We are a glazing service company. Our crews set heavy panes on building sites and in finished halls, and we build our own field equipment. We need a walk-behind, battery-powered glazing robot: one operator drives it to the opening, and it holds the pane by vacuum while he raises, leans, turns and places it. Today this takes four men or a hired crane.

It works outdoors in rain and indoors on finished floors, where nothing may drip. Crews pick panes upright from racks or flat from trestles, and often grip them off centre. If power fails, the pane must stay held and the alarm must sound. Batteries, chargers and spares at our depots are all 24 V.

We need 60 machines a year, at a build cost of about €25,000 each. Our workshop machines, forms, welds and paints metal; regular suppliers cover castings, forgings, plastics, rubber, springs, plating, electronics and catalogue drives.

| Need | Target or limit |
|---|---|
| Heaviest pane | 600 kg, its centre up to 150 mm off the gripping centre |
| Far reach | 250 kg with the glass 1,350 mm ahead of the front wheels' centre, at chest to head height |
| Height, upright pane of 250 kg | centre at 2.8 m |
| Flat pane of 600 kg, taken from above | top face at 950 mm or lower |
| Vacuum, EN 13155 for building sites | two circuits, each able to hold twice the load alone |
| Width, travelling without a pane | 950 mm at most |
| Length, travelling without a pane | 2,900 mm at most |
| Mass | 1,150 kg at most |
| Travel speed, unladen | at least 4 km/h |
| Supply and shift | 24 V, 6 h of mixed work |

## Design

## What the pane does to the machine
600 kg weighs 5.9 kN. Gripped 150 mm off centre, it twists the head with 5,886 x 0.15 = 883 N m. The pane also hangs ahead of the front wheels, so tipping governs the layout before strength does.

## Reach, height and balance

| Choice | Option | At the brief's limits | Result |
|---|---|---|---|
| Carrying the pane | lift mast | reaches 2.8 m, but needs a second carriage for the far reach | lost |
| | telescopic boom | one 800 mm stroke gives both reach and height | taken |
| Arm power | hydraulic | ample force, but pump, tank and oil over finished floors | lost |
| | electric actuators with brakes | bought complete, dry, hold without power | taken |
| Balance | longer wheelbase | the 2,900 mm limit leaves about 245 mm; even 720 kg moved back by that adds only 176 kg m | lost |
| | ballast over the rear wheels | 290 kg x 1.4 m = 406 kg m | taken |
| Locking rotation | friction brake at 95 mm radius | 9.3 kN of grip; at friction 0.3, 15.5 kN of clamping even on both faces | lost |
| | pin in a slotted disc | carries the 9.3 kN directly | taken |

The boom pivots 1,078 mm behind the front axle. Retracted, an upright pane stands at most 787 mm ahead of the axle; extended, 1,579 mm. That is 472 kg m with 600 kg and 474 kg m with 300 kg. The load chart between them (480, 400 and 340 kg at 200, 400 and 600 mm) keeps the same moment. The machine holds back about 800 kg m retracted and 700 extended, estimates still to be tested. Swing-out stabilisers with rollers catch a sideways lean.

## Boom and lift
The outer tube is 120 x 220 x 5, the inner 100 x 180 x 5. Fully out, the tail and mouth pads are 368 mm apart. With 300 kg at 1,404 mm beyond the mouth pads, the pane alone puts 2,943 x 1,404 / 368 = 11.2 kN on a tail pad and 14.2 kN on a mouth pad, or about 2.2 MPa on 80 x 80 mm of acetal. Shims under the pads take up the tubes' tolerances.

With the boom near level, two 25 kN actuators push 604 mm from the pivot: 2 x 25 x 0.604 = 30.2 kN m. At the top that lever is 454 mm, but the load's is shorter too. The pane alone asks 11 kN m; with boom and head I estimate 13. A pane held 150 mm to one side adds up to 883 / 0.21 = 4.2 kN to one actuator, less what the boom's pivot takes, and that brings it to about 15 kN. Each actuator stands on a load pin, and the control refuses any pane over the chart. A lifting machine is also proved at rest with a quarter more load, up to 1.25 x 15 = 18.8 kN here. Actuators of 16 kN would fall 2.8 kN short of that, and 20 would leave 6%, which the cups and gear still to be added at the nose could use up; 25 leave a quarter. At 7 mm/s each gives 25 x 7 = 175 W from a 480 W motor, and its whole stroke of 550 mm takes 79 s. The boom runs from 8.5° below level, for trestles, to 47° above.

The telescope actuator gives 10 kN. I estimate 7 kN at full reach, but a pad friction of 0.3 would use all of it. Friction on the coated tubes has to be measured; if it comes near that, slicker pads or a stronger actuator must go in.

## Tilting and turning the glass
An actuator beside the nose would widen the boom, so one of 30 kN lies on top and works through a rocker and link. With the glass upright its lever is at least 105 mm: 3.15 kN m, against 5,886 x 0.31 = 1.82 kN m from the pane. At the ends of the tilt that a pane may use, 80° either way, the lever falls to 60 to 70 mm. A centred pane then asks up to 28 kN by my estimate. One 150 mm off centre, leaned fully down with the boom at its top, asks 5,886 x 0.389 / 0.069 = 33 kN, and leaned fully back 5,886 x 0.364 / 0.060 = 36 kN, both more than the actuator is rated for. So the control stops tilt and boom short of every place where such a pane and the head ask over 24 kN, which the proof with a quarter more load turns into 30; the angles have to be worked out, and some lean is lost, most of it with the boom high. Coming upright from the trestles, such a pane asks 5,886 x 0.344 / 0.093 = 21.8 kN, with the head about 23, so that path must be checked first.

The cross turns by hand on two taper roller bearings, 60 mm between centres. A leaning pane, 150 mm off centre, hangs up to 200 mm from the hub's middle: 1.18 kN m, or a couple of about 20 kN on them. The steering uses the same hub and bearings: one turned part, 120 a year, which helps the cost aim.

The locking pin is 19.9 mm across. With all the load at its tip, 11 mm out of its guide, it bends at 9,295 x 11 / 774 = 132 MPa. Its bracket is the weaker piece: at twice the load I estimate 326 MPa in the 10 mm web, against a yield of 345, still to be tested. The slots lie at 0°, 60°, 90° and 120° of each half turn.

## Grip
Four 390 mm cups sit on sprung stems. At -60 kPa and friction 0.5 they hold 4 x 0.116 m² x 60 kPa x 0.5 = 13.9 kN, 2.4 times a centred, upright 600 kg pane. On wet glass friction is 0.2 to 0.3; at 0.2 they hold 5.6 kN, less than the pane weighs. In rain, ledges on the cross must carry its lower edge and any other that a turn brings down; how they clear the frame has to be worked out. Each circuit has its own pump, reservoir, release valve and sensor, and feeds two diagonal cups. The cup holders pin into four places along each arm.

## Driving and steering
A bought 24 V transaxle of 2.2 kW drives 460 mm front wheels at 57 rpm, 5 km/h. The rear pair is steered ±90° from a tiller. The chassis slides ±50 mm on the front axle for final placing.

## Materials and processes for 60 a year

| Pieces | Material | Process and what it asks |
|---|---|---|
| Chassis, post, ears, nose | S355 | laser-cut plate, welded; bores reamed in line afterwards |
| Booms, beams, arms | S355 tube | sawn; closed beams need a vent |
| Ballast | S235 | laser or plasma cut, bolted |
| Hubs; pins and spindle | C45; 42CrMo4 | turned |
| Head carrier, link | S355 | flame cut, then milled |
| Hoods | ASA | thermoformed: draft and generous radii |
| Covers, trays | DC01 sheet | cut and bent |
| Pads, rollers | acetal | milled or turned |
| Cup seals | EPDM | moulded |

Sixty pairs of hoods can't repay injection moulds for parts 1.8 m long. Cast frames would need patterns for each large piece; cut plate needs none. Actuators, transaxle, wheels, bearings, pumps and controls are bought.

## Power, hoses and faults
Two 12 V, 100 Ah batteries feed a 250 A fuse, isolator and contactor. Stop buttons open the contactor but never release the cups. Pumps stay on the live rail, and a small alarm battery keeps sensors and sounder working. An energy chain on the boom's left carries one cable and two hoses. The hoses enter the head through a gland, pass the hollow spindle's 24 mm bore and end in a rotary union, so the cross turns endlessly.

## Building and servicing it
Weldments are coated first. The axle blocks hang on their slide shafts before the axle is screwed to them, so they find their own line. Steering, ballast, batteries and electrics follow. The boom is built on the bench, lowered in and pinned; head, cross and cups go on, then hoods and tiller. Hoods unscrew for service, and the hubs have grease nipples.

## Check against the brief

| Target | Verdict |
|---|---|
| 600 kg, 150 mm off centre | tilt with the glass upright: met by the sums; **missed** near both ends of the tilt, where a pane that far off centre asks more than the actuator's 30 kN; lock: met at the rated load, its bracket to be tested at twice that; lift: met by the sums, as the proof with a pane held to the side asks 18.8 of an actuator's 25 kN, to be tested; tipping: 600 x 0.866 = 520 kg m with such a pane leaned down, against the estimated 800, to be tested; turning: **missed**, as nothing brakes the cross once the pin is drawn |
| 250 kg at 1,350 mm | met by the chart: 300 kg at 1,530 mm; tipping to be tested |
| Centre at 2.8 m | met: 3.10 m with 300 kg |
| Flat pane at 950 mm | met: 854 mm retracted, for a pane that reaches no more than about 1 m back from its centre, where the lift actuators stand; it can't pick from the floor; bringing one upright that is held off centre is to be checked against the tilt's 24 kN |
| Each circuit holds twice the load | **missed**: one circuit alone holds 1.2 times a centred, upright 600 kg on dry glass, 0.5 to 0.7 times on wet, where at worst both together hold 5.6 of its 5.9 kN and it needs the ledges |
| Width 950 mm | met only with the cups set in their inner places and the slack hoses tied in, for which the cross has no clips yet: 850 mm over the tyres; 1,040 mm over the cups in the outer places |
| Length 2,900 mm | met: 2,655 mm at the boom's longest angle, cross upright |
| Mass 1,150 kg | estimated 950 kg; the pieces may sum to about 1,010 kg; to be weighed |
| 4 km/h | met: 5 km/h |
| 24 V, 6 h | 24 V met; 2.4 kWh, four fifths of it usable from lead batteries, allows 320 W on average, to be tested |
| Pane held and alarm heard if power fails | check valves and reservoirs keep the vacuum, brakes hold the arm, the alarm has its own battery; holding time to be tested |
| Rain outdoors, no drips indoors | no hydraulic oil, and hoods over most of the electrics, but only the control box is rated, IP65; sealing of the other electrics and the transaxle isn't shown: ratings to be had from their makers, then a spray test |
| €25,000 | not costed; the shared hub, plate weldments, formed hoods and bought drives serve it; parts and hours have to be priced before release, with the pieces still to be added |

To meet the vacuum rule, an upright pane would have to be limited to about 350 kg when dry and centred and less when not, or cups added. The brief wants 600 kg, so each circuit needs 2 x 5,886 / (60,000 x 0.5) = 0.39 m², more for a pane off centre. Two cups for that would be 500 mm across, too wide side by side for the 950 mm limit, so there must be eight of the present size, two abreast, with 4 x 0.116 = 0.46 m² a circuit; that is for dry glass, and wet panes still need the ledges; whether the eight hold a pane 150 mm off centre has to be worked out, and width, tipping and mass again. Other trade-offs: an off-centre pane clamps the locking pin, and nothing brakes the cross once the pin is drawn, so panes must be centred before turning. Crews often can't do that, so a self-locking worm gear for at least 1.25 x 883 = 1,104 N m, the quarter being for the proof, must turn the cross; its place beside the hub and its weight on the nose have to be worked out. Full side shift also yaws the chassis by about 50 / 1,420 = 2°.

The model that follows doesn't have the eight cups, the ledges or the worm gear yet, nor the angles at which the control stops tilt and boom. Each keeps a pane from falling or swinging, so all of them must be in it before release.

design.py (build123d, millimetres) builds the pieces and their assembly, and ends with product, the parts list, where each made piece names the folder of its shop programs. Its other words: bodies: what moves as one, the first standing still; joins: how the copies of a body hold; joints: a tree, each at 0 in the pose drawn; stops: copies that meet at the end of a range; loops: pins that close a linkage; rolls: how it runs on the floor; springs: their two ends; cables: drawn only; order: each copy with the way it comes from, and how far; show: about six seconds of the product at work; along: threaded on before the wire is fixed; yearly: how many are made in a year; spec: the ratings, loads, sizes and flows of such a product; drives: what moves each axis; tools: tool points with their payload. Part 1 of 5:

FILE: design.py
"""Walk-behind glazing robot, 600 kg, all electric. y is forward, x to the machine's right, the origin under the front axle."""

import functools
import math

from build123d import *


# Wheels and axles
FRONT_R, FRONT_W, FRONT_X = 230, 170, 340
REAR_R, REAR_W, REAR_X = 205, 165, 125
KINGPIN_Y = -1420
RIM_SEAT, RIM_LIP, RIM_W, RIM_DISC = 101.5, 116, 140, 4
STUD_R, STUDS, SPIGOT_D = 70, 5, 94  # five M12 studs on 140, spigot 94
WHEEL_HUB = 90  # over the two 6205 bearings of a rear wheel
TYRE_CROWN = (300, 8)  # radius across the tread, and its slope at the shoulder
AXLE_D, SADDLE_X, SADDLE_Z, SADDLE_PITCH, MOTOR_OFFSET = 64, 108, 37, 60, 124  # transaxle; the side shift ends 4 short of the side plates
SHIFT, SHAFT_D, SHAFT_Y, SHAFT_Z = 50, 40, 85, 350  # side shift
SLIDE_SEAT, SLIDE_BUSH_L, WIPER_W = 48, 30, 4
SHAFT_PLAY = 0.15  # off the shafts, so that they float in their seats and bushes
BLOCK_T, BLOCK_TOP, SHIFT_EYE_Z, SHIFT_LUG_X = 40, 392, 434, -158
MOTOR_LEADS_X, MOTOR_BOX_Z = (62, 80, 96), 72  # the axle's terminals, inboard of the shifted side plate

# Chassis
PLATE, LUG_T = 10, 15
INSIDE = 182
OUTSIDE = INSIDE + PLATE
FLOOR_Z, FLOOR_T, SIDE_TOP = 178, 8, 480
TAIL_Y, REAR_WALL_Y, FRONT_WALL_Y, NOSE_Y = -1658, -1125, -215, 125
DECK_Z, DECK_T = 490, 15  # tail deck
POST_X, POST_FRONT, POST_KNEE, POST_TOP, POST_LEAN = 45, -945, 895, 1045, 13
POST_OUT_Z, POST_SIDE_HOLE = 935, (-1040, 1040)  # cable ways
POST_IN_Z, TILLER_LEAD_Z, HOSE_WAY_Y, FRONT_WAY_Z, TRAY_WAYS = 540, 660, -1098, 390, [(135, -135), (-20, -175)]  # cable ways
ISOLATOR_AT, ISOLATOR_HOLE, ISOLATOR_SCREWS, RESCUE_AT = (-1020, 925), 54, (54, 54), (-1004, 1000)  # on the post's left side
ISOLATOR_FLANGE, ISOLATOR_STUDS = (69, 69, 6), (30, 42)  # its M10 studs: how far apart, and how deep they reach
TAIL_WEIGHT = (410, 228, 25)
TAIL_SCREWS = [(x, z) for x in (-150, 150) for z in (560, 680)]
BALLAST_T, BALLASTS, BALLAST_BOLTS = 30, 4, [(-1550, 560), (-1290, 560)]  # a side
SIDE_WEIGHT_T, BALLAST_Y = 25, (-1644, -1146)
FOOT = (-565, 265)  # pin of the lift actuators
FOOT_BEAM = (80, 50, 5)
FOOT_DROP, LOAD_PIN_HEAD = FOOT[1] - FLOOR_Z - FOOT_BEAM[1], 40
LIFT_X, EYE_W, PIN_D = 105, 30, 25
BATTERY, BATTERY_X, BATTERY_Y, BATTERY_ROD = (169, 306, 210), 91.5, -782, 250
TANK_AT, PUMP_AT, CHARGER_AT = (120, -1035), (-1035, 640), (0, -340)
TRAY_Y, TRAY_T, TRAY_SCREWS_Y, TRAY_SCREWS_Z = (-400, 80), 5, (-370, 40), 464  # electrics tray
TRAY_GAP = 3  # a side, for washers chosen from 1 to 5 to suit the weldment
BOX_AT, CONTROLLER_AT, CONTACTOR_AT, FUSES_AT = (-85, -310), (105, -290), (-110, -70), (20, -70)
BOX, CONTROLLER, CONTACTOR, FUSES, CHARGER = (160, 120, 50), (120, 150, 55), (50, 60, 75), (140, 70, 40), (220, 110, 60)
BACKUP, BACKUP_AT, BACKUP_STUDS = (90, 40, 45), (-100, 35), [(-25, 0), (25, 0)]  # the alarm's battery
LEVEL, LEVEL_AT = (56, 36, 22), (90, 30)  # the inclinometer
TRAY_LOW, GUARD_T, GUARD_TOP = TRAY_SCREWS_Z - 12, 2, [(120, 556, 10), (70, 588, 100), (-40, 612, 150), (-160, 598, 100), (-400, 660, 10)]  # wheel guards, just under the hood
EAR, EAR_T, GLANDS_X, LID_SCREWS, PUMP_PITCH, INLET_AT = 10, 4, (-54, -22, 22, 54), (146, 106), 130, (0, FRONT_WAY_Z)
PUMP_EXHAUST = (32, 36, 65)
BOARD, BOARD_HOLES, PLUGS_X, REAR_PLUGS_X, PLUGS_Y = (140, 90), (130, 80), (-47, 0, 24, 48), (-48, -18, 16, 42), 31
TRUNK_D, BUSH_D, WAY_D, LOOM_D, PANEL_D = 56, 50, 32, 20, 22.3  # holes for cable bushes and for 22 mm controls
EARTH_AT, EARTH_T, FUSE_H, FUSE_PITCH = (0, 440), 0.8, 30, 24
STUD_H, FUSE_STUDS = 10, [(20 * i, 22 * j) for j in (-1, 0, 1) for i in range(-2, 3)] + [(60, 0), (60, 22)]  # terminals
CONTROLLER_STUDS = [(-40, 50), (-13, 50), (14, 50), (-30, -50), (41, 50), (30, 15), (0, 5)]
CONTACTOR_STUDS, CHARGER_STUDS = [(-12, -16), (12, -16), (-12, 16), (12, 16)], [(0, 20), (-40, 20), (-40, -20), (40, -20)]

# Hood
HOOD_WALL, HOOD_SIDE, HOOD_EDGE, HOOD_BLEND, HOOD_ROUND = 3, 235, 58, 12, 16
HOOD_TAIL, HOOD_NOSE, HOOD_HEM = -1666, 110, 195
CROWN = (-950, 853, 2400)  # y and z of the highest point, radius
CREASE = (-1450, 730, 4600)
SCOOP = (-1750, 625, 4300)
FENDER_X, FLARE_X = 335, 246
REAR_ARCH = [(-1720, 505), (-1345, 505, 200), (-1195, 320, 200), (-1195, 170)]
FRONT_ARCH = [(-283, 259), (-281, 419, 238), (-136, 563, 238), (33, 563, 148), (140, 520)]
FENDER_LIP = [(160, 160), (160, 535), (70, 590), (-35, 615), (-150, 591), (-255, 515), (-319, 410), (-335, 285), (-335, 160)]
FENDER_ROOT = [(175, 140), (175, 548), (75, 606), (-40, 632), (-165, 612), (-290, 535), (-410, 415), (-550, 280), (-690, 140)]
FLARE_LIP = [(-1680, 165), (-1168, 165), (-1170, 270), (-1206, 375), (-1282, 465), (-1375, 519), (-1475, 526), (-1580, 505), (-1680, 478)]
FLARE_ROOT = [(-1686, 150), (-1120, 150), (-1122, 280), (-1164, 400), (-1252, 503), (-1362, 565), (-1478, 574), (-1588, 552), (-1686, 524)]
FENDER_HEM = (-500, HOOD_HEM)
LIFT_SLOT = (-635, -470, 27)  # from, to, depth under the crown
HOOD_HOLE, HOOD_WASHER = 10, (6.4, 17, 3)  # in the sun the hood grows 1.8 toward each end screw
HOOD_SCREWS = [(-1620, 665), (-1080, 228), (-620, 228), (-440, 455)]
SPINE_W, SPINE_T, SPINE_GAP, SPINE_SCREW_X = 140, 3, 1.5, 25
SPINE_SCREWS_Z = dict(tail=729, post_rear=867, post_front=874, nose=576)

# Steering
HUB_L, HUB_D, HUB_FLANGE, HUB_FLANGE_T, HUB_SCREW_R, HUB_SCREWS = 94, 90, 130, 12, 55, 8
SEAT_FIT, WHEEL_FIT, BUSH_FIT = 0.03, 0.02, 0.04  # the taper rollers' seats are N7, the wheel bearings' M7; bushes are r6 in H7
TAPER_BORE, TAPER_D, TAPER_W, SEAL_W, SHOULDER_D = 45, 75, 20, 7, 58  # 32009 bearings
SEAL_SLEEVE_L = SEAL_W + 0.5  # it keeps the locknut off the seal
KINGPIN_FOOT_D, LEG_T, LEG_SLOT_Z, PEG_D, PEG_L, PEG_R = 60, 25, 330, 20, 62, 92
TILLER_W, TILLER_Z, TILLER_CHEEK_T = 40, (845, 905), 6
TILLER_BOLTS = [(0, 870), (-54, 866)]  # from the kingpin
TILLER_CAP_SCREWS, TILLER_BLOCK_Y, KINGPIN_TOP_D = (0, -36, -70), (-84, 30), 30
STEM_FOOT, STEM_LEAN, STEM_L, STEM_BOLTS, STEM_SOCKET, STEM_LEAD, STEM_SEAT = (-302, 790), 8, 440, (25, 95), 60, 60, 30

# Stabilisers
STAB_AT, STAB_TILT, STAB_TUBE, STAB_TAIL, STAB_L = (270, -320, 145), 11, 60, 52, 425
STAB_LOCK, STAB_LOCK_OUT, LOCK_GRIP = 115, 50, 25  # the lock pin, stowed and swung out
STAB_WALL, STAB_SLEEVE_D, STAB_CHAMFER = 6, 36, 3
STAB_BEAM, GUSSET = (100, 50, 6), (65, 48)  # under the floor and on it, behind the lugs: for 8.5 kN on a roller
STAB_OVER = 2  # degrees that the arm swings past each pinned place before it meets its peg
STAB_SWING = [-STAB_OVER, 90 + STAB_OVER]
STAB_STOP = (STAB_TUBE + PEG_D) / 2 / (math.cos(math.radians(STAB_OVER)) - math.sin(math.radians(STAB_OVER)))
ROLLER_D, ROLLER_W, ROLLER_BORE = 80, 55, 25

# Boom: x across, s along it from its pivot, h square to it
PIVOT, BOOM_ANGLE, PIVOT_D, BOSS_D = (-1078, 1125), 5, 35, 52
OUTER, INNER, BOOM_WALL, BOOM_H = (120, 220), (100, 180), 5, 145
BOOM_LOW, BOOM_TOP = BOOM_H - OUTER[1] / 2, BOOM_H + OUTER[1] / 2
BOOM_REAR, BOOM_MITRE, MOUTH = -88, 28, 1280
INNER_S, STROKE = (20, 1300), 800
CHART = {0: 600, 200: 480, 400: 400, 600: 340, STROKE: 300}  # kg that the limiter allows at each stroke, at any angle of the boom
END_S, END_T, RAM_H, CLEVIS_SCREW_X = -28, 15, 108, 21  # telescope actuator
CLEVIS, CLEVIS_BASE, CLEVIS_PIN = (65, 50, 74), 22, 50
PLUG_T, PLUG_BEVEL, PLUG_PROUD = 18, 7, 2  # the plug's weld fills its bevel, as deep as the tube's wall; it is then faced, clear of the tube's end
COLLAR_L, COLLAR_T = 85, 6
PAD, PAD_T, PAD_PITCH, PAD_SINK, TAIL_PAD_S, MOUTH_PAD_S, SIDE_PAD_H = 80, 13.8, 50, 9, 70, 1238, (95, 195)
MOUTH_HOLE = 8  # for M6, as boom and collar are drilled apart
SHIM_T = 1  # under each pad, chosen from 0.2 to 2 to suit the two tubes
TRUNNION, TRUNNION_D = (615, -7), 45
EAR_SLOT_AT, EAR_SLOT = (850, 14), (200, 16)
EYE_S = 445
TAIL_S, COVER_T, PANEL_T = -355, 2, 5
COVER_LOW, PANEL_H = [(TAIL_S, 130), (-290, 10), (-178, -10)], (134, 250)
COVER_SCREWS = [(-335, 220), (-335, 172)]
SHELF_H, SHELF_T = 189, 10
MANIFOLD, MANIFOLD_X, MANIFOLD_S = (36, 170, 54), 28, -190
GAUGE_S, VALVE_S, COVER_TOP_SCREW_S, LOOM_S = -124, -215, -180, -155
MANIFOLD_SCREWS, OUTLET_Z, SUPPLY_Z = [(-12, 45), (12, -60)], 22, 39
VALVE_CHAMBER, VALVE_LAND_D, SENSOR_S, SENSOR_L = 20, 14, -190, 48
VALVE_STEM, LEVER_Z, LEVER_SCREW_Z = (10, 32), 16, 21  # the valve's stem and its lever's hub
TRAP, TRAP_H, TRAP_SCREWS, TRAP_PORT = (44, 26, 35), (222, 142), [(-8, 11), (8, 11)], 32  # water traps on the boom's left side
BEACON_S, STOP_AT, CHAIN_HOLE, PENDANT_H = 8, (-250, 140), (-150, 140), 200
PENDANT_SIZE = (74, 110, 22)
CHAIN_X, CHAIN_W, CHAIN_H, CHAIN_WALL, CHAIN_R, CHAIN_PITCH = -90, 44, 20, 2.5, 44, 30
CHAIN_BEND, CHAIN_RISE, CHAIN_RUNS = (90, 118, 250), 5, (810, 610)  # back, underside and top of the bend; lying and rising run
CHAIN_SCREW_X, CHAIN_SCREWS, TRAY_ANGLE = 8, (15, 45), (50, 4)  # from the chain's middle and ends
FEED_H, CLIP_S, CLIP_SCREW_H = 56, (300, 800), 76  # the lines under the chain's tray
SHELF_WAYS_S, PAN_HOLES, BEACON_LEAD_H, MAGNETS = -58, [(22, -325, WAY_D), (0, -245, BUSH_D)], 231, (-34, 34)  # (x, s, d) of the holes
SHELF_WAYS = [(x, SHELF_WAYS_S) for x in (-MANIFOLD_X, 0, MANIFOLD_X)]
FLANGE_T, FLANGE_SCREWS = 15, [(x, h) for x in (-28, 28) for h in (80, 145, 210)]
NOSE_X = 45
TILT_PIN, ROCKER_PIN = (1532, 268), (1469, 243)
RAM_PIN = (718, 316)
ROCKER_L, LINK_L, ROCKER_X = 189, 117, 34
KNEE_SINK, KNEE_FLATS = (34, 5), 27  # the knee's pin is flush, as it dips between the nose's fingers
PIN_HEAD, PIN_FLOAT = (15, 5, 6), 0.5  # a head's diameter and flats over the shank, and its height; a shank is longer than its fork
KEEPER, KEEPER_GAP = (30, 10, 6), 0.5  # welded beside a flat of the head

# Head: from the tilt pin, y toward the glass
CARRIER_W, CARRIER_Y, LUG_W, LINK_PIN, LINK_W = 64, 100, 25, (26, 124), 66
FORK_W, FORK_DEPTH = LUG_W + 1, 44
LUG_TOP, LINK_GROOVE = 147, (22, 7)  # the link pin's groove takes a set screw
SPINDLE_Z, SPINDLE_D, SPINDLE_IN, HEAD_HUB_Y = 85, 40, 55, 131
SPINDLE_SCREWS = [(x, z) for x in (-22, 22) for z in (-29, 29)]
INDEX_D, INDEX_T, INDEX_R, FRONT_DISC_D, FRONT_DISC_T = 230, 12, 95, 190, 6
INDEX_ANGLES = [half + a for half in (0, 180) for a in (0, 60, 90, 120)]  # in each, the arms pass the boom as the head tilts down
PANE_OFFSET = 150  # how far the rated pane's centre may lie off the spindle
PLUNGER_D, PLUNGER_PLAY, PLUNGER_GUIDE, PLUNGER_OUT, PLUNGER_STROKE = 20, 0.1, 40, 11, 12  # the pin that locks the cross, and its lengths in and out of its boss
INDEX_SLOT = (PLUNGER_D + 2.1, PLUNGER_D + 0.1)  # radial: only its flanks locate the plunger's pin
PLUNGER_L, PLUNGER_TAIL, PLUNGER_SPIGOT = 42, 30, 32  # its boss, ahead of and behind the carrier's face; it ends 1 short of the index disc
PLUNGER_STEM, PLUNGER_THREAD, PLUNGER_RELIEF = 10, (8, 12), (6, 3)  # the pin's stem, with M8 for the knob
PLUNGER_SPRING_D, PLUNGER_WIRE, PLUNGER_SPRING_L, PLUNGER_POCKET = 14, 1.2, 27, 15
PLUNGER_SHOULDER = PLUNGER_L - PLUNGER_GUIDE
PLUNGER_SEAT = PLUNGER_SHOULDER - PLUNGER_SPRING_L
BRACKET_GROOVE, BRACKET_LEAD = (CARRIER_W + 0.2, 10), 1  # the plunger's bracket straddles the carrier
ARM, ARM_WALL, SLEEVE_WALL, ARM_ANGLE, ARM_R = 40, 5, 4, 25.5, (48, 735)
HOLDER_R, HOLDER_L, GUIDE_D, GUIDE_L, CUP_STEM_D, CUP_TRAVEL = 668, 60, 35, 80, 20, 20
HOLDER_PITCH, HOLDER_PLACES = 100, 4  # holes for the knob's stud
SLEEVE = ARM + 2 + 2 * SLEEVE_WALL
CUP_OFFSET = ARM / 2 + SLEEVE_WALL + GUIDE_D / 2
CUP_D, CUP_PLATE_D, CUP_PLATE_T, CUP_Y, GLASS_Y = 390, 350, 12, 280, 310
CUP_SCREW_R, CUP_PORT_R, CUP_GROOVE = 24, 70, (160, 168, 5)
CUP_PAD_D, CUP_PAD_T, CUP_SLOTS, CUP_SLOT_W, CUP_SLOT_R = 296, 5, 8, 16, 42
STEM_FLANGE = (65, 10)
ARM_Y = HEAD_HUB_Y + HUB_FLANGE_T + INDEX_T + ARM / 2
UNION_Y, UNION_L = HEAD_HUB_Y + HUB_L + 11, 28  # it ends 13 behind the glass when the cups are on their stops
UNION_PORTS, UNION_PORT_Z, UNION_TAIL, UNION_SCREW_R, UNION_LUG = (-105, -150, -200, -255), (8, 20), (5, 23), 17, (52, 14)
STRAP_R, SPINDLE_BORE, SPINDLE_SEAT = 76, 24, SPINDLE_IN - PLATE + 3
HOSE_WAY, HOSE_GLAND, HOSE_ROOM = (38, SPINDLE_Z), (25, 23.5, 12), 32  # the gland's place, its M25 x 1.5 with core and depth, and the room in which the hoses turn
# Actuators: across the housing, tube, rod, eye, bore of the eye, length of the gear housing and of the motor
BIG, THICK, SMALL = (76, 50, 32, 50, PIN_D, 80, 106), (76, 52, 40, 44, PIN_D, 66, 150), (58, 38, 24, 34, 12.5, 62, 81)
LIFT_TUBE, TELESCOPE_TUBE, TILT_TUBE, SHIFT_TUBE = 735, 1160, 550, 195
TILT_ROD = 480  # closed, the tilt actuator is 584 between pins for 336 of stroke; fully out, 110 of its rod stay in the tube
BREATHER_Z, BREATHER_TURNS = 590, (0, -135)  # the right lift tube's plug faces the post
G14 = 13.157  # G1/4 ports, ISO 228

PITCH = {3: 0.5, 4: 0.7, 5: 0.8, 6: 1, 8: 1.25, 10: 1.5, 12: 1.75, 16: 2}
TAP_DRILL = {3: 2.5, 4: 3.3, 5: 4.2, 6: 5, 8: 6.8, 10: 8.5, 12: 10.2, 16: 14}
LOW = (Align.CENTER, Align.CENTER, Align.MIN)
HIGH = (Align.CENTER, Align.CENTER, Align.MAX)
SIDES = (1, -1)


# Helpers
def rounded(corners):
    """A flat face through corners (u, v) or (u, v, radius)."""
    points, runs = [Vector(c[0], c[1]) for c in corners], []
    for k, (corner, p) in enumerate(zip(corners, points)):
        if len(corner) < 3:
            runs.append([p])
            continue
        back, on = (points[k - 1] - p).normalized(), (points[(k + 1) % len(points)] - p).normalized()
        half, r = math.acos(back.dot(on)) / 2, corner[2]
        runs.append([p + back * (r / math.tan(half)), p + (back + on).normalized() * (r / math.sin(half) - r), p + on * (r / math.tan(half))])
    edges = []
    for run, following in zip(runs, runs[1:] + runs[:1]):
        if len(run) == 3:
            edges.append(Edge.make_three_point_arc(*run))
        if (run[-1] - following[0]).length > 1e-6:
            edges.append(Edge.make_line(run[-1], following[0]))
    face = Face(Wire(edges))
    return face if face.normal_at().Z > 0 else -face


def strip(corners, t):
    """The section of a bent strip: one face follows corners, and its thickness lies to the left; a radius is the inner one."""
    points, near, far = [Vector(c[0], c[1]) for c in corners], [], []
    normals = [Vector(0, 0, 1).cross(b - a).normalized() for a, b in zip(points, points[1:])]
    for corner, p, a, b in zip(corners, points, normals[:1] + normals, normals + normals[-1:]):
        q, left = p + (a + b) * (t / (1 + a.dot(b))), a.cross(b).Z > 0
        near.append((p.X, p.Y, *(r + t * left for r in corner[2:])))
        far.append((q.X, q.Y, *(r + t * (not left) for r in corner[2:])))
    return rounded(near + far[::-1])


def symmetric(half):
    """The corners of an outline from those of its right half."""
    return half + [(-c[0], *c[1:]) for c in reversed(half)]


def polar(r, degrees):
    return r * math.cos(math.radians(degrees)), r * math.sin(math.radians(degrees))


def circle_of(r, count, start=0):
    return [polar(r, start + 360 * k / count) for k in range(count)]


def corners_of(size):
    return [(a * size[0] / 2, b * size[1] / 2) for a in SIDES for b in SIDES]


def ears_of(size, at=(0, 0)):
    """The two screws of a box with an ear at each end."""
    return [(at[0], at[1] + s * (size[1] / 2 + EAR)) for s in SIDES]


def on_arc(arc, y):
    top_y, top_z, radius = arc
    return top_z - radius + math.sqrt(radius**2 - (y - top_y) ** 2)


def inset(corners, beside, step, wall):
    """The anticlockwise section of a skin, a wall further in; beside is the section a step further along the loft."""
    points, out = [Vector(c[0], c[1]) for c in corners], []
    for k, (corner, p) in enumerate(zip(corners, points)):
        drift = (Vector(*beside[k][:2]) - p) / step
        a, b = (Vector(0, 0, 1).cross(d).normalized() for d in (p - points[k - 1], points[(k + 1) % len(points)] - p))
        da, db = (wall * math.hypot(1, n.dot(drift)) for n in (a, b))
        turn = a.cross(b).Z
        moved = (p.X + (da * b.Y - db * a.Y) / turn, p.Y + (db * a.X - da * b.X) / turn)
        out.append((*moved, corner[2] - math.copysign(wall, turn)) if len(corner) > 2 else moved)
    return out


def aim(at, way):
    """A place whose z points that way."""
    return Plane(origin=at, z_dir=way).location


def box_section(wide, high, wall):
    """A cold-formed hollow section, EN 10219."""
    outside, inside = (rounded([(a * (wide / 2 - t), b * (high / 2 - t), 2 * wall - t) for a, b in ((1, 1), (-1, 1), (-1, -1), (1, -1))]) for t in (0, wall))
    return Face(outside.outer_wire(), [inside.outer_wire()])


def shaft(steps, start, edge=1.0):
    """The half section of a stepped shaft from z = start: steps are (diameter, z of its end), with a chamfer where a step ends free."""
    corners, sizes = [(0, start)], [0, *(d for d, _ in steps), 0]
    for before, (d, end), after in zip(sizes, steps, sizes[2:]):
        corners += [(d / 2 - edge, start), (d / 2, start + edge)] if d > before else [(d / 2, start)]
        corners += [(d / 2, end - edge), (d / 2 - edge, end)] if d > after else [(d / 2, end)]
        start = end
    return Plane.XZ * rounded(corners + [(0, start)])


def holes(places, d, mode=Mode.SUBTRACT):
    """Circles in the open sketch."""
    with Locations(*places):
        Circle(d / 2, mode=mode)


def bore(at, way, d, depth):
    """A hole in the open part."""
    with Locations(aim(at, way)):
        Cylinder(d / 2, depth, align=LOW, mode=Mode.SUBTRACT)


def boss(at, way, d, length):
    """A round added to the open part."""
    with Locations(aim(at, way)):
        Cylinder(d / 2, length, align=LOW)


def hexagon(across, low, high):
    """A hexagon along z, added to the open part."""
    extrude(rounded(circle_of(across / math.sqrt(3), 6)).moved(Pos(0, 0, low)), high - low)


def tapped(at, way, d, depth, core=None, core_depth=None):
    """A blind thread in the open part, with its core hole; metric coarse unless the core is given."""
    bore(at, way, d, depth)
    bore(at, way, core or TAP_DRILL[d], core_depth or depth + 3 * PITCH[d])


# Hood
def hood_section(y):
    """Sill, scoop, side, crease and shoulder at y, as (x, z)."""
    crown, crease, scoop = on_arc(CROWN, y), on_arc(CREASE, y), max(on_arc(SCOOP, y), 345)
    knee = (150, crown - 0.04 * (crown - crease) - 2)
    turn = math.atan2(knee[1] - crease, HOOD_SIDE - knee[0]) - math.atan2(crown - knee[1], knee[0] - HOOD_EDGE)
    deep = 18 + 12 * math.sin(math.pi * (y + 1200) / 1500)
    inner = (HOOD_EDGE - 20, crown + (crown - knee[1]) * 20 / (knee[0] - HOOD_EDGE))
    return [(inner[0], 160), (HOOD_SIDE, 175), (HOOD_SIDE, 266, HOOD_ROUND), (HOOD_SIDE - deep, 300, HOOD_ROUND), (HOOD_SIDE, scoop, 30), (HOOD_SIDE, crease, HOOD_ROUND), (*knee, 66 / math.tan(turn / 2)), inner]


def blister(root, root_x, face, face_x, wall):
    """A raised part of the hood's side, from its outline at the root to that of its flat face: a low corner, then a curve, as (y, z)."""
    depth = face_x - wall - root_x
    top = [tuple(u + (v - u) * depth / (face_x - root_x) for u, v in zip(a, b)) for a, b in zip(root, face)]
    sections = []
    for x, (corner, *curve) in ((root_x, inset(root, top, depth, wall)), (face_x - wall, inset(top, root, -depth, wall))):
        arch = Edge.make_spline([Vector(*p) for p in curve], parameters=list(range(len(curve))))
        sections.append(Plane.YZ.offset(x) * Face(Wire([Edge.make_line(corner, curve[0]), arch, Edge.make_line(curve[-1], corner)])))
    with BuildPart() as part:
        loft(sections, ruled=True)
        fillet(part.faces().sort_by(Axis.X)[-1].edges().sort_by(SortBy.LENGTH)[-1], HOOD_ROUND - wall)
    return part.part


@functools.cache
def hood_body(wall):
    """The right hood as a solid, a wall inside its skin; it runs on past the trimmed edges."""
    stations = [HOOD_TAIL - 24 + 91 * k for k in range(21)]
    blisters, spare = [blister(FENDER_ROOT, 110, FENDER_LIP, FENDER_X, wall), blister(FLARE_ROOT, 190, FLARE_LIP, FLARE_X, wall)], 16 + wall / 2
    with BuildPart() as part:
        skin = loft([Plane.XZ.offset(-y) * rounded(inset(hood_section(y), hood_section(y + 1), 1, wall)) for y in stations]).shell()
        add(blisters)
        with BuildSketch(Plane.YZ):
            with Locations((HOOD_TAIL - spare, HOOD_HEM - spare)):
                Rectangle(HOOD_NOSE - HOOD_TAIL + 2 * spare, 800, align=Align.MIN)
        extrude(amount=400, taper=1.5, mode=Mode.INTERSECT)
        fillet([e for e in part.edges() if skin.distance_to(e @ 0.5) < 0.01 and min(b.shell().distance_to(e @ 0.5) for b in blisters) < 0.01], HOOD_BLEND + wall)
    return part.part


def lift_slot():
    rear, front, deep = LIFT_SLOT
    return rounded([(rear, on_arc(CROWN, rear) - deep, 13), (front, on_arc(CROWN, front) - deep, 13), (front, on_arc(CROWN, front) + deep), (rear, on_arc(CROWN, rear) + deep)])


def wheel_arches():
    low = FENDER_HEM[1] - 45
    return [rounded([*REAR_ARCH, (REAR_ARCH[0][0], REAR_ARCH[-1][1])]), rounded([(FENDER_HEM[0] - 150, low), (*FRONT_ARCH[0], 12), *FRONT_ARCH[1:], (FRONT_ARCH[-1][0], low)])]


@functools.cache
def make_right_hood():
    with BuildPart() as part:
        add(hood_body(0))
        add(hood_body(HOOD_WALL), mode=Mode.SUBTRACT)
        with Locations((HOOD_EDGE, HOOD_TAIL, HOOD_HEM)):
            Box(400, HOOD_NOSE - HOOD_TAIL, 800, align=Align.MIN, mode=Mode.INTERSECT)
        with BuildSketch(Plane.YZ.offset(HOOD_EDGE)):
            add([*wheel_arches(), lift_slot()])
        extrude(amount=400, mode=Mode.SUBTRACT)
        with BuildSketch(Plane.YZ.offset(HOOD_SIDE - 10)):
            holes(HOOD_SCREWS, HOOD_HOLE, Mode.ADD)
        extrude(amount=20, mode=Mode.SUBTRACT)
    return part.part


def make_left_hood():
    with BuildPart() as part:
        add(mirror(make_right_hood(), Plane.YZ, mode=Mode.PRIVATE))
    return part.part


def spine_line(y0, y1):
    """Three corners of a spine's underside, which follows the hood's crown from y0 to y1."""
    arc = (CROWN[0], CROWN[1] + SPINE_GAP, CROWN[2] + SPINE_GAP)
    (a, za, ka), (b, zb, kb) = [(y, on_arc(arc, y), on_arc(arc, y + 0.5) - on_arc(arc, y - 0.5)) for y in (y0 + 25, y1 - 25)]
    apex = (zb - za + ka * a - kb * b) / (ka - kb)
    return (y0, za + ka * (y0 - a), SPINE_T), (apex, za + ka * (apex - a), arc[2] - 1), (y1, zb + kb * (y1 - b), SPINE_T)


def make_rear_spine():
    tail, post = TAIL_Y - PLATE, REAR_WALL_Y - PLATE
    with BuildPart() as part:
        line = spine_line(tail, post)
        extrude(Plane.YZ * strip([(tail, SPINE_SCREWS_Z["tail"] - 10), *line, (post, SPINE_SCREWS_Z["post_rear"] + 11)], SPINE_T), SPINE_W / 2, both=True)
        with Locations(*[aim((s * SPINE_SCREW_X, y, SPINE_SCREWS_Z[z]), (0, 1, 0)) for s in SIDES for y, z in ((tail, "tail"), (post, "post_rear"))]):
            Cylinder(3.3, 10, mode=Mode.SUBTRACT)
        with Locations(aim((0, KINGPIN_Y, on_arc(CROWN, KINGPIN_Y)), (0, KINGPIN_Y - CROWN[0], on_arc(CROWN, KINGPIN_Y) - CROWN[1] + CROWN[2]))):
            Cylinder(36, 30, mode=Mode.SUBTRACT)
    return part.part


def make_front_spine():
    nose = NOSE_Y + PLATE
    with BuildPart() as part:
        line = spine_line(POST_FRONT, nose)
        extrude(Plane.YZ * strip([(POST_FRONT, SPINE_SCREWS_Z["post_front"] + 11), *line, (nose, SPINE_SCREWS_Z["nose"] - 11)], SPINE_T), SPINE_W / 2, both=True)
        with Locations(*[aim((s * SPINE_SCREW_X, y, SPINE_SCREWS_Z[z]), (0, 1, 0)) for s in SIDES for y, z in ((POST_FRONT, "post_front"), (nose, "nose"))]):
            Cylinder(3.3, 10, mode=Mode.SUBTRACT)
    return part.part


# Chassis weldment, MAG. Side plates are drawn as (y, z), cross plates as (x, z).
def make_chassis_side():
    with BuildPart() as part:
        with BuildSketch():
            add(rounded([(TAIL_Y, DECK_Z), (-1205, DECK_Z, 30), (-1135, 420, 30), (-1135, FLOOR_Z - FLOOR_T), (-440, FLOOR_Z - FLOOR_T, 20), (-410, 102, 15), (-243, 102, 10),
                         (-226, FLOOR_Z - FLOOR_T, 15), (-200, FLOOR_Z - FLOOR_T), (-200, 305, 40), (55, 305, 20), (55, 250, 10), (NOSE_Y, 250), (NOSE_Y, SIDE_TOP),
                         (-1050, SIDE_TOP, 40), (-1125, 600, 20), (-1560, 600, 20), (-1590, 685, 15), (TAIL_Y, 685)]))
            holes([(s * SHAFT_Y, SHAFT_Z) for s in SIDES], SHAFT_D)
            holes([FOOT], 38)  # way in for the key
            holes(BALLAST_BOLTS, 17.5)
            holes(HOOD_SCREWS + [(y, TRAY_SCREWS_Z) for y in TRAY_SCREWS_Y], 6)
        extrude(amount=PLATE)
    return part.part


def make_floor():
    with BuildPart() as part:
        with BuildSketch():
            add(rounded(symmetric([(INSIDE, REAR_WALL_Y), (INSIDE, FRONT_WALL_Y)])))
            holes([(s * TANK_AT[0], TANK_AT[1]) for s in SIDES], 8)
            holes([(0, BATTERY_Y)], 9)
            holes(ears_of(CHARGER, CHARGER_AT), 5)
            holes([(0, TANK_AT[1]), (0, -480)], 20)  # drains
        extrude(amount=FLOOR_T)
    return part.part


def make_rear_bulkhead():
    """It rises into the post's rear wall."""
    with BuildPart() as part:
        with BuildSketch():
            add(rounded(symmetric([(INSIDE, FLOOR_Z - FLOOR_T), (INSIDE, 600), (POST_X + PLATE, 600, 30), (POST_X + PLATE, POST_TOP + 5)])))
            holes([(0, POST_OUT_Z)], BUSH_D)
            holes([(0, TILLER_LEAD_Z)], LOOM_D)
            holes([(s * SPINE_SCREW_X, SPINE_SCREWS_Z["post_rear"]) for s in SIDES], 5)
        extrude(amount=PLATE)
    return part.part


def make_front_bulkhead():
    with BuildPart() as part:
        with BuildSketch():
            add(rounded(symmetric([(INSIDE, FLOOR_Z - FLOOR_T), (INSIDE, 440)])))
            holes([(0, FRONT_WAY_Z)], BUSH_D)
        extrude(amount=PLATE)
    return part.part


def make_nose_plate():
    with BuildPart() as part:
        with BuildSketch():
            add(rounded(symmetric([(OUTSIDE, 250), (OUTSIDE, 510, 60), (140, 590, 60)])))
            holes([(s * SPINE_SCREW_X, SPINE_SCREWS_Z["nose"]) for s in SIDES] + [EARTH_AT], 5)
            holes([INLET_AT], PANEL_D)
        extrude(amount=PLATE)
    return part.part


def make_tail_deck():
    with BuildPart() as part:
        with BuildSketch():
            add(rounded(symmetric([(INSIDE, TAIL_Y - KINGPIN_Y), (INSIDE, REAR_WALL_Y - PLATE - KINGPIN_Y)])))
            holes([(0, 0)], HUB_D + 0.4)
            holes(circle_of(HUB_SCREW_R, HUB_SCREWS), 8)
        extrude(amount=DECK_T)
    return part.part


def make_tail_wall():
    with BuildPart() as part:
        with BuildSketch():
            add(rounded(symmetric([(OUTSIDE + 12, DECK_Z), (HOOD_SIDE - 7, 515, 10), (HOOD_SIDE - 7, 718, 12), (55, 718, 5), (55, 740, 5)])))
            holes(TAIL_SCREWS, 11)
            holes([(s * SPINE_SCREW_X, SPINE_SCREWS_Z["tail"]) for s in SIDES], 5)
        extrude(amount=PLATE)
    return part.part


def post_cheek(hand):
    front = POST_FRONT - (POST_TOP - POST_KNEE) * math.tan(math.radians(POST_LEAN))
    slope, r = math.radians(50), 33
    apex = PIVOT[1] + r / math.cos(slope)
    with BuildPart() as part:
        with BuildSketch():
            add(rounded([(REAR_WALL_Y, FLOOR_Z), (POST_FRONT, FLOOR_Z), (POST_FRONT, POST_KNEE, 15), (front - 4, apex - (front - 4 - PIVOT[0]) * math.tan(slope), 40),
                         (PIVOT[0], apex, r), (REAR_WALL_Y, apex - (PIVOT[0] - REAR_WALL_Y) * math.tan(slope), 20)]))
            holes([PIVOT], PIVOT_D)
            holes([POST_SIDE_HOLE], PANEL_D)
            holes([(PUMP_AT[0] + s * PUMP_PITCH / 2, PUMP_AT[1]) for s in SIDES], 5)
            holes([(HOSE_WAY_Y, POST_IN_Z)], WAY_D)
            if hand < 0:
                holes([ISOLATOR_AT], ISOLATOR_HOLE)
                holes([(ISOLATOR_AT[0] + y, ISOLATOR_AT[1] + z) for y, z in corners_of(ISOLATOR_SCREWS)], 5)
                holes([RESCUE_AT], PANEL_D)
        extrude(amount=PLATE)
    return part.part


def make_post_cheek():
    return post_cheek(1)


def make_left_post_cheek():
    return post_cheek(-1)


def make_post_front():
    top = (POST_FRONT - (POST_TOP - POST_KNEE) * math.tan(math.radians(POST_LEAN)), POST_TOP)
    with BuildPart() as part:
        extrude(Plane.YZ * strip([(POST_FRONT, FLOOR_Z), (POST_FRONT, POST_KNEE, 15), top], 6), POST_X, both=True)
        with BuildSketch(Plane.XZ.offset(-POST_FRONT)):
            holes([(0, POST_IN_Z)], TRUNK_D, Mode.ADD)
            holes([(s * SPINE_SCREW_X, SPINE_SCREWS_Z["post_front"]) for s in SIDES], 5, Mode.ADD)
        extrude(amount=10, both=True, mode=Mode.SUBTRACT)
    return part.part


def cross_beam(wide, high, wall):
    with BuildPart() as part:
        extrude(box_section(wide, high, wall), INSIDE, both=True)
        with Locations(aim((wide / 2, 0, 0), (1, 0, 0))):
            Cylinder(3, 2 * wall + 2, mode=Mode.SUBTRACT)  # vent
    return part.part


def make_foot_beam():
    return cross_beam(*FOOT_BEAM)


def make_stabiliser_beam():
    """It ties the side plates together behind the lower lugs."""
    return cross_beam(*STAB_BEAM)


def make_stabiliser_gusset():
    """It stands over a web of the beam, behind the upper lug. Drawn from the corner of side plate and floor."""
    long, high = GUSSET
    with BuildPart() as part:
        extrude(rounded([(-8, 0), (0, 8), (0, high), (-20, high, 10), (-long, 14, 10), (-long, 0)]), PLATE / 2, both=True)
    return part.part


def make_foot_lug():
    with BuildPart() as part:
        with BuildSketch():
            add(rounded(symmetric([(30, -FOOT_DROP), (30, 28, 28)])))
            holes([(0, 0)], PIN_D)
        extrude(amount=PLATE)
    return part.part


def make_shift_lug():
    with BuildPart() as part:
        with BuildSketch():
            add(rounded([(-INSIDE - SHIFT_LUG_X, -40), (22, -22, 15), (22, 22, 15), (-INSIDE - SHIFT_LUG_X, 40)]))
            holes([(0, 0)], 12)
        extrude(amount=LUG_T)
    return part.part


def stabiliser_lug(low, locks=()):
    """The leaning lug whose underside is at low; the lean lets the roller sink as the arm swings out."""
    tilt = math.radians(STAB_TILT)
    root, reach = (OUTSIDE - STAB_AT[0] - low * math.sin(tilt)) / math.cos(tilt), STAB_LOCK + 16 if locks else 70
    with BuildPart() as part:
        with BuildSketch():
            add(rounded([(root, -reach), (18, -reach, 20), (70, -18, 20), (70, 60, 25), (root, 60)]))
            holes([(0, 0)], PIN_D)
            if locks:
                holes(locks, 10.2)
        extrude(amount=LUG_T)
    return part.part


def make_upper_stabiliser_lug():
    return stabiliser_lug(PEG_L / 2, [(0, -STAB_LOCK), (STAB_LOCK_OUT, 0)])


def make_lower_stabiliser_lug():
    return stabiliser_lug(-PEG_L / 2 - LUG_T)


def make_stop_peg():
    with BuildPart() as part:
        Cylinder(PEG_D / 2, PEG_L, align=LOW)
    return part.part


# On the chassis
def make_tail_weight():
    wide, high, thick = TAIL_WEIGHT
    low = DECK_Z - 3
    with BuildPart() as part:
        extrude(rounded(symmetric([(wide / 2, low, 30), (wide / 2, low + high, 12)])), thick)
        with Locations(*TAIL_SCREWS):
            Cylinder(5, 14, align=LOW, mode=Mode.SUBTRACT)
            Cylinder(4.25, 18, align=LOW, mode=Mode.SUBTRACT)
    return part.part


def make_ballast_plate():
    rear, front = BALLAST_Y
    with BuildPart() as part:
        with BuildSketch():
            add(rounded([(rear, DECK_Z + DECK_T, 15), (front, DECK_Z + DECK_T, 15), (front, 780, 25), (-1380, 772, 100), (rear, 728, 25)]))
            holes(BALLAST_BOLTS, 38)
            with Locations((-1390, 708)):
                SlotOverall(130, 38, mode=Mode.SUBTRACT)
        extrude(amount=BALLAST_T)
    return part.part


def make_side_weight():
    """Between side plate and hood, on the ballast's bolts; the notch passes a standoff."""
    (rear, front), low, top, notch = BALLAST_Y, DECK_Z + DECK_T, 715, (HOOD_SCREWS[0][0] + 25, HOOD_SCREWS[0][1] - 25)
    with BuildPart() as part:
        with BuildSketch():
            add(rounded([(rear, low, 15), (front, low, 15), (front, top, 15), (notch[0], top, 15), (*notch, 20), (rear, notch[1], 15)]))
            holes(BALLAST_BOLTS, 17.5)
        extrude(amount=SIDE_WEIGHT_T)
    return part.part


def make_battery_frame():
    with BuildPart() as part:
        with BuildSketch():
            RectangleRounded(2 * INSIDE - 1, BATTERY[1] + 16, 10)
            with Locations(*[(s * BATTERY_X, 0) for s in SIDES]):
                RectangleRounded(BATTERY[0] + 1, BATTERY[1] + 1, 8, mode=Mode.SUBTRACT)
            Rectangle(20, BATTERY[1] - 120, mode=Mode.SUBTRACT)
        extrude(amount=5)
    return part.part


def make_battery_bar():
    with BuildPart() as part:
        with BuildSketch():
            RectangleRounded(320, 40, 8)
            holes([(0, 0)], 9)
        extrude(amount=6)
    return part.part


def tray_ears():
    units = (BOX, BOX_AT), (CONTROLLER, CONTROLLER_AT), (CONTACTOR, CONTACTOR_AT), (FUSES, FUSES_AT), (BACKUP, BACKUP_AT), (LEVEL, LEVEL_AT)
    return [ear for size, at in units for ear in ears_of(size, at)]


def make_electrics_tray():
    top, low, x = SIDE_TOP + TRAY_T, TRAY_LOW, OUTSIDE + TRAY_GAP
    with BuildPart() as part:
        extrude(Plane.XZ.offset(-TRAY_Y[1]) * strip([(-x, low), (-x, top, TRAY_T), (x, top, TRAY_T), (x, low)], TRAY_T), TRAY_Y[1] - TRAY_Y[0])
        with BuildSketch(Plane.XY.offset(top)):
            holes(tray_ears(), 5, Mode.ADD)
            holes(TRAY_WAYS, BUSH_D, Mode.ADD)
        extrude(amount=TRAY_T, mode=Mode.SUBTRACT)
        with BuildSketch(Plane.YZ):
            holes([(y, TRAY_SCREWS_Z) for y in TRAY_SCREWS_Y], 8, Mode.ADD)
        extrude(amount=x + 10, both=True, mode=Mode.SUBTRACT)
    return part.part


def make_wheel_guard():
    """It shuts the electrics off from the front wheel's well. Drawn as (y, z)."""
    with BuildPart() as part:
        with BuildSketch():
            add(rounded([(GUARD_TOP[-1][0], TRAY_LOW, 5), (GUARD_TOP[0][0], TRAY_LOW, 5), *GUARD_TOP]))
            holes([(y, TRAY_SCREWS_Z) for y in TRAY_SCREWS_Y], 6.6)
        extrude(amount=GUARD_T)
    return part.part


def make_control_board():
    with BuildPart() as part:
        with BuildSketch():
            Rectangle(*BOARD)
            holes(corners_of(BOARD_HOLES), 3.2)
        extrude(amount=1.6)
    return part.part


# Side shift
def make_axle_block():
    """Drawn as (y, z) from the axle's centre."""
    shaft, top = SHAFT_Z - FRONT_R, BLOCK_TOP - FRONT_R
    with BuildPart() as part:
        with BuildSketch():
            add(rounded(symmetric([(44, SADDLE_Z), (SHAFT_Y + 34, 86, 25), (SHAFT_Y + 34, top, 25)])))
            holes([(s * SHAFT_Y, shaft) for s in SIDES], SLIDE_SEAT)
        extrude(amount=BLOCK_T)
        for s in SIDES:
            tapped((s * SADDLE_PITCH / 2, SADDLE_Z, BLOCK_T / 2), (0, 1, 0), 8, 20)
        tapped((0, top, BLOCK_T / 2), (0, -1, 0), 12, 22)
    return part.part


def make_slide_shaft():
    with BuildPart() as part:
        Cylinder((SHAFT_D - SHAFT_PLAY) / 2, 2 * OUTSIDE)
        chamfer(part.edges().filter_by(GeomType.CIRCLE), 1.5)
        for s in SIDES:
            tapped((0, 0, s * OUTSIDE), (0, 0, -s), 10, 20)
    return part.part


def spacer(bore, outside, length):
    with BuildPart() as part:
        Cylinder(outside / 2, length, align=LOW)
        Cylinder(bore / 2, length, align=LOW, mode=Mode.SUBTRACT)
    return part.part


def make_shift_spacer():
    return spacer(12.5, 34, SHIFT_EYE_Z - 12 - BLOCK_TOP)


def make_wheel_spacer():
    return spacer(25.2, 32, WHEEL_HUB - 30)


def make_seal_sleeve():
    """The outer seal runs on it, between bearing and locknut."""
    return spacer(TAPER_BORE + 0.05, SHOULDER_D, SEAL_SLEEVE_L)


def make_thrust_spacer():
    return spacer(PIN_D + 0.2, 33, NOSE_X - CARRIER_W / 2 - 0.3)


# Steering and rotation share this hub: two 32009 taper rollers between two 58 x 75 x 7 seals
def make_bearing_hub():
    seat, land, body = (TAPER_D - SEAT_FIT) / 2, 33, HUB_D / 2
    with BuildPart() as part:
        with BuildSketch(Plane.XZ):
            Polygon((seat + 1, 0), (HUB_FLANGE / 2 - 1, 0), (HUB_FLANGE / 2, 1), (HUB_FLANGE / 2, HUB_FLANGE_T), (body, HUB_FLANGE_T), (body, HUB_L - 1), (body - 1, HUB_L), (seat + 1, HUB_L),
                    (seat, HUB_L - 1), (seat, HUB_L - SEAL_W - TAPER_W), (land, HUB_L - SEAL_W - TAPER_W), (land, SEAL_W + TAPER_W), (seat, SEAL_W + TAPER_W), (seat, 1), align=None)
        revolve(axis=Axis.Z)
        with Locations(*circle_of(HUB_SCREW_R, HUB_SCREWS)):
            Cylinder(4.5, HUB_FLANGE_T, align=LOW, mode=Mode.SUBTRACT)
        bore((0, 0, HUB_L / 2), (1, 0, 0), 6, HUB_D)  # grease nipple
    return part.part


def make_kingpin():
    """z from the floor."""
    hub = DECK_Z - HUB_FLANGE_T
    with BuildPart() as part:
        revolve(shaft([(KINGPIN_FOOT_D, hub - 30), (SHOULDER_D, hub + SEAL_W), (TAPER_BORE, hub + HUB_L + 14), (40, TILLER_Z[0] - 4), (KINGPIN_TOP_D - 0.05, TILLER_Z[1])], LEG_SLOT_Z), Axis.Z)
        tapped((0, 0, TILLER_Z[1]), (0, 0, -1), 8, 16)
        with Locations(aim((0, 0, TILLER_BOLTS[0][1]), (1, 0, 0))):
            Cylinder(5.05, 40, mode=Mode.SUBTRACT)
    return part.part


def make_steering_plate():
    """It stands between the rear tyres; the horn meets the stop pegs."""
    slot = KINGPIN_FOOT_D / 2 + 0.2
    with BuildPart() as part:
        with BuildSketch():
            add(rounded([(-140, 150, 20), (140, 150, 20), (140, 350, 30), (70, 425, 20), (slot, 425), (slot, LEG_SLOT_Z), (-slot, LEG_SLOT_Z), (-slot, 425),
                         (12 - PEG_R, 425, 8), (12 - PEG_R, 462, 6), (-14 - PEG_R, 462, 6), (-14 - PEG_R, 395, 30), (-140, 350, 30)]))
            holes([(0, REAR_R)], 32.4)
        extrude(amount=LEG_T)
    return part.part

def make_rear_axle():
    shoulder, end = REAR_X - WHEEL_HUB / 2, REAR_X + WHEEL_HUB / 2
    with BuildPart() as part:
        revolve(shaft([(16, 1 - end), (25, -shoulder), (32, shoulder), (25, end - 1), (16, end + 26)], -end - 26), Axis.Z)
    return part.part


def make_tiller_block():
    rear, front = TILLER_BLOCK_Y
    high = TILLER_Z[1] - TILLER_Z[0]
    with BuildPart() as part:
        with Locations((0, (rear + front) / 2)):
            Box(TILLER_W, front - rear, high, align=LOW)
        Cylinder(KINGPIN_TOP_D / 2, high, align=LOW, mode=Mode.SUBTRACT)
        with Locations(*[aim((0, y, z - TILLER_Z[0]), (1, 0, 0)) for y, z in TILLER_BOLTS]):
            Cylinder(5.05, TILLER_W, mode=Mode.SUBTRACT)
        for y in TILLER_CAP_SCREWS[1:]:
            tapped((0, y, high), (0, 0, -1), 8, 16)
    return part.part


def make_tiller_cap():
    rear, front = TILLER_BLOCK_Y
    with BuildPart() as part:
        with BuildSketch():
            add(rounded(symmetric([(TILLER_W / 2 + TILLER_CHEEK_T, rear, 6), (TILLER_W / 2 + TILLER_CHEEK_T, front, 12)])))
            holes([(0, y) for y in TILLER_CAP_SCREWS], 9)
        extrude(amount=4)
    return part.part


def on_stem(along, ahead=0):
    lean = math.radians(STEM_LEAN)
    return STEM_FOOT[0] - along * math.sin(lean) + ahead * math.cos(lean), STEM_FOOT[1] + along * math.cos(lean) + ahead * math.sin(lean)


def make_tiller_cheek():
    with BuildPart() as part:
        with BuildSketch():
            add(rounded([(*on_stem(2, -19), 8), (*on_stem(0, 20), 30), (TILLER_BLOCK_Y[1], TILLER_Z[0], 6), (TILLER_BLOCK_Y[1], TILLER_Z[1] - 1, 6), (*on_stem(116, -19), 8)]))
            holes(TILLER_BOLTS + [on_stem(k) for k in STEM_BOLTS], 10.5)
        extrude(amount=TILLER_CHEEK_T)
    return part.part


def make_tiller_stem():
    with BuildPart() as part:
        extrude(box_section(TILLER_W, TILLER_W, 3), STEM_L)
        with Locations(*[aim((0, 0, z), (1, 0, 0)) for z in STEM_BOLTS]):
            Cylinder(5.25, TILLER_W, mode=Mode.SUBTRACT)
        with Locations(aim((0, 0, STEM_L - STEM_SOCKET / 2), (1, 0, 0))):
            Cylinder(3.3, TILLER_W, mode=Mode.SUBTRACT)
        bore((0, 0, STEM_LEAD), (0, 1, 0), LOOM_D, TILLER_W)
    return part.part


# Stabilisers
def make_stabiliser_arm():
    with BuildPart() as part:
        extrude(Plane.XZ.offset(-STAB_TAIL) * box_section(STAB_TUBE, STAB_TUBE, STAB_WALL), STAB_TAIL + STAB_L)
        Cylinder(STAB_SLEEVE_D / 2, STAB_TUBE, mode=Mode.SUBTRACT)
        with Locations((0, -STAB_LOCK), (0, -STAB_LOCK_OUT)):
            Cylinder(5.1, STAB_TUBE, mode=Mode.SUBTRACT)
    return part.part


def make_stabiliser_sleeve():
    """Welded through the arm, for its pin; the welds lie in its chamfers and are dressed flush."""
    with BuildPart() as part:
        revolve(shaft([(STAB_SLEEVE_D - 0.1, STAB_TUBE)], 0, STAB_CHAMFER), Axis.Z)
        bore((0, 0, 0), (0, 0, 1), PIN_D, STAB_TUBE)
    return part.part


def make_roller_stub():
    with BuildPart() as part:
        revolve(shaft([(STAB_TUBE - 2 * STAB_WALL - 0.5, 0), (STAB_TUBE - 2, 10), (ROLLER_BORE - 0.3, 11 + ROLLER_W)], -20), Axis.Z)
        tapped((0, 0, 11 + ROLLER_W), (0, 0, -1), 8, 16)
    return part.part


def make_roller():
    with BuildPart() as part:
        Cylinder(ROLLER_D / 2, ROLLER_W, align=LOW)
        fillet(part.edges().filter_by(GeomType.CIRCLE), 12)
        Cylinder(ROLLER_BORE / 2, ROLLER_W, align=LOW, mode=Mode.SUBTRACT)
    return part.part


# Pins: the head bears on z = 0, with two flats square to y; a washer and screw close the far end, and seat on the pin
def pin(d, fork, screw, play=0.04, head=PIN_HEAD):
    over, flats, high = head
    grip = fork + PIN_FLOAT
    with BuildPart() as part:
        revolve(shaft([(d - play, 0), (d + over, high)], -grip), Axis.Z)
        with Locations(*[(0, s * (d + flats + over) / 2) for s in SIDES]):
            Box(d + over, over, high, align=LOW, mode=Mode.SUBTRACT)
        tapped((0, 0, -grip), (0, 0, 1), screw, max(2 * screw, 15))
    return part.part


def make_pin_keeper():
    with BuildPart() as part:
        Box(*KEEPER, align=LOW)
    return part.part


def make_boom_pin():
    return pin(PIVOT_D, 2 * (POST_X + PLATE), 10)


def make_nose_pin():
    return pin(PIN_D, 2 * (NOSE_X + PLATE), 10)


def make_knee_pin():
    return pin(PIN_D, 2 * (ROCKER_X + PLATE - KNEE_SINK[1]), 6, head=(8, KNEE_FLATS - PIN_D, 4))


def make_stabiliser_pin():
    return pin(PIN_D, PEG_L + 2 * LUG_T, 8, 0.2)


def make_clevis_pin():
    return pin(PIN_D, CLEVIS[0], 10)


def make_link_pin():
    with BuildPart() as part:
        revolve(shaft([(PIN_D - 0.04, LINK_W / 2)], -LINK_W / 2), Axis.Z)
        add(ring(LINK_GROOVE[0], PIN_D, LINK_GROOVE[1], -LINK_GROOVE[1] / 2), mode=Mode.SUBTRACT)
    return part.part


# Outer boom weldment, MAG. Side plates are drawn as (s, h), cross plates as (x, h).
def side_screws():
    """Of the cable clips and water traps, on the left side."""
    return [(s, CLIP_SCREW_H) for s in CLIP_S] + [(s, h + dh) for h in TRAP_H for s, dh in TRAP_SCREWS]


def make_outer_boom():
    slant = math.tan(math.radians(BOOM_MITRE)) * OUTER[1]
    with BuildPart() as part:
        extrude(Plane.XZ.offset(-MOUTH) * box_section(*OUTER, BOOM_WALL), MOUTH - BOOM_REAR + slant)
        extrude(Plane.YZ * rounded([(BOOM_REAR - slant, -OUTER[1]), (BOOM_REAR + slant, OUTER[1]), (BOOM_REAR - 2 * slant, OUTER[1])]), OUTER[0], both=True, mode=Mode.SUBTRACT)
        with Locations(*[(s * PAD_PITCH / 2, MOUTH_PAD_S) for s in SIDES]):
            Cylinder(MOUTH_HOLE / 2, OUTER[1], mode=Mode.SUBTRACT)
        with Locations(*[aim((0, MOUTH_PAD_S, h - BOOM_H), (1, 0, 0)) for h in SIDE_PAD_H]):
            Cylinder(8, OUTER[0], mode=Mode.SUBTRACT)
        with Locations((0, BEACON_S)):
            Cylinder(5.25, OUTER[1], align=LOW, mode=Mode.SUBTRACT)
        for s, h in side_screws():
            bore((0, s, h - BOOM_H), (-1, 0, 0), 5, OUTER[0])
    return part.part


def make_boom_end_plate():
    with BuildPart() as part:
        with BuildSketch():
            with Locations((0, BOOM_H)):
                RectangleRounded(OUTER[0] - 2 * BOOM_WALL - 0.3, OUTER[1] - 2 * BOOM_WALL - 0.3, BOOM_WALL)
            holes([(s * CLEVIS_SCREW_X, RAM_H) for s in SIDES], 11)
            holes([(0, BOOM_H)], 24)
            holes([(0, BEACON_LEAD_H)], 12)
        extrude(amount=END_T)
    return part.part


def make_pivot_ear():
    with BuildPart() as part:
        with BuildSketch():
            add(rounded([(-85, BOOM_LOW), (-85, 22, 10), (-25, -42, 42), (30, -42, 42), (130, 22, 10), (130, BOOM_LOW)]))
            holes([(0, 0)], BOSS_D + 0.4)
        extrude(amount=PLATE)
    return part.part


def make_pivot_boss():
    return spacer(PIVOT_D + 4, BOSS_D, 2 * POST_X - 1)
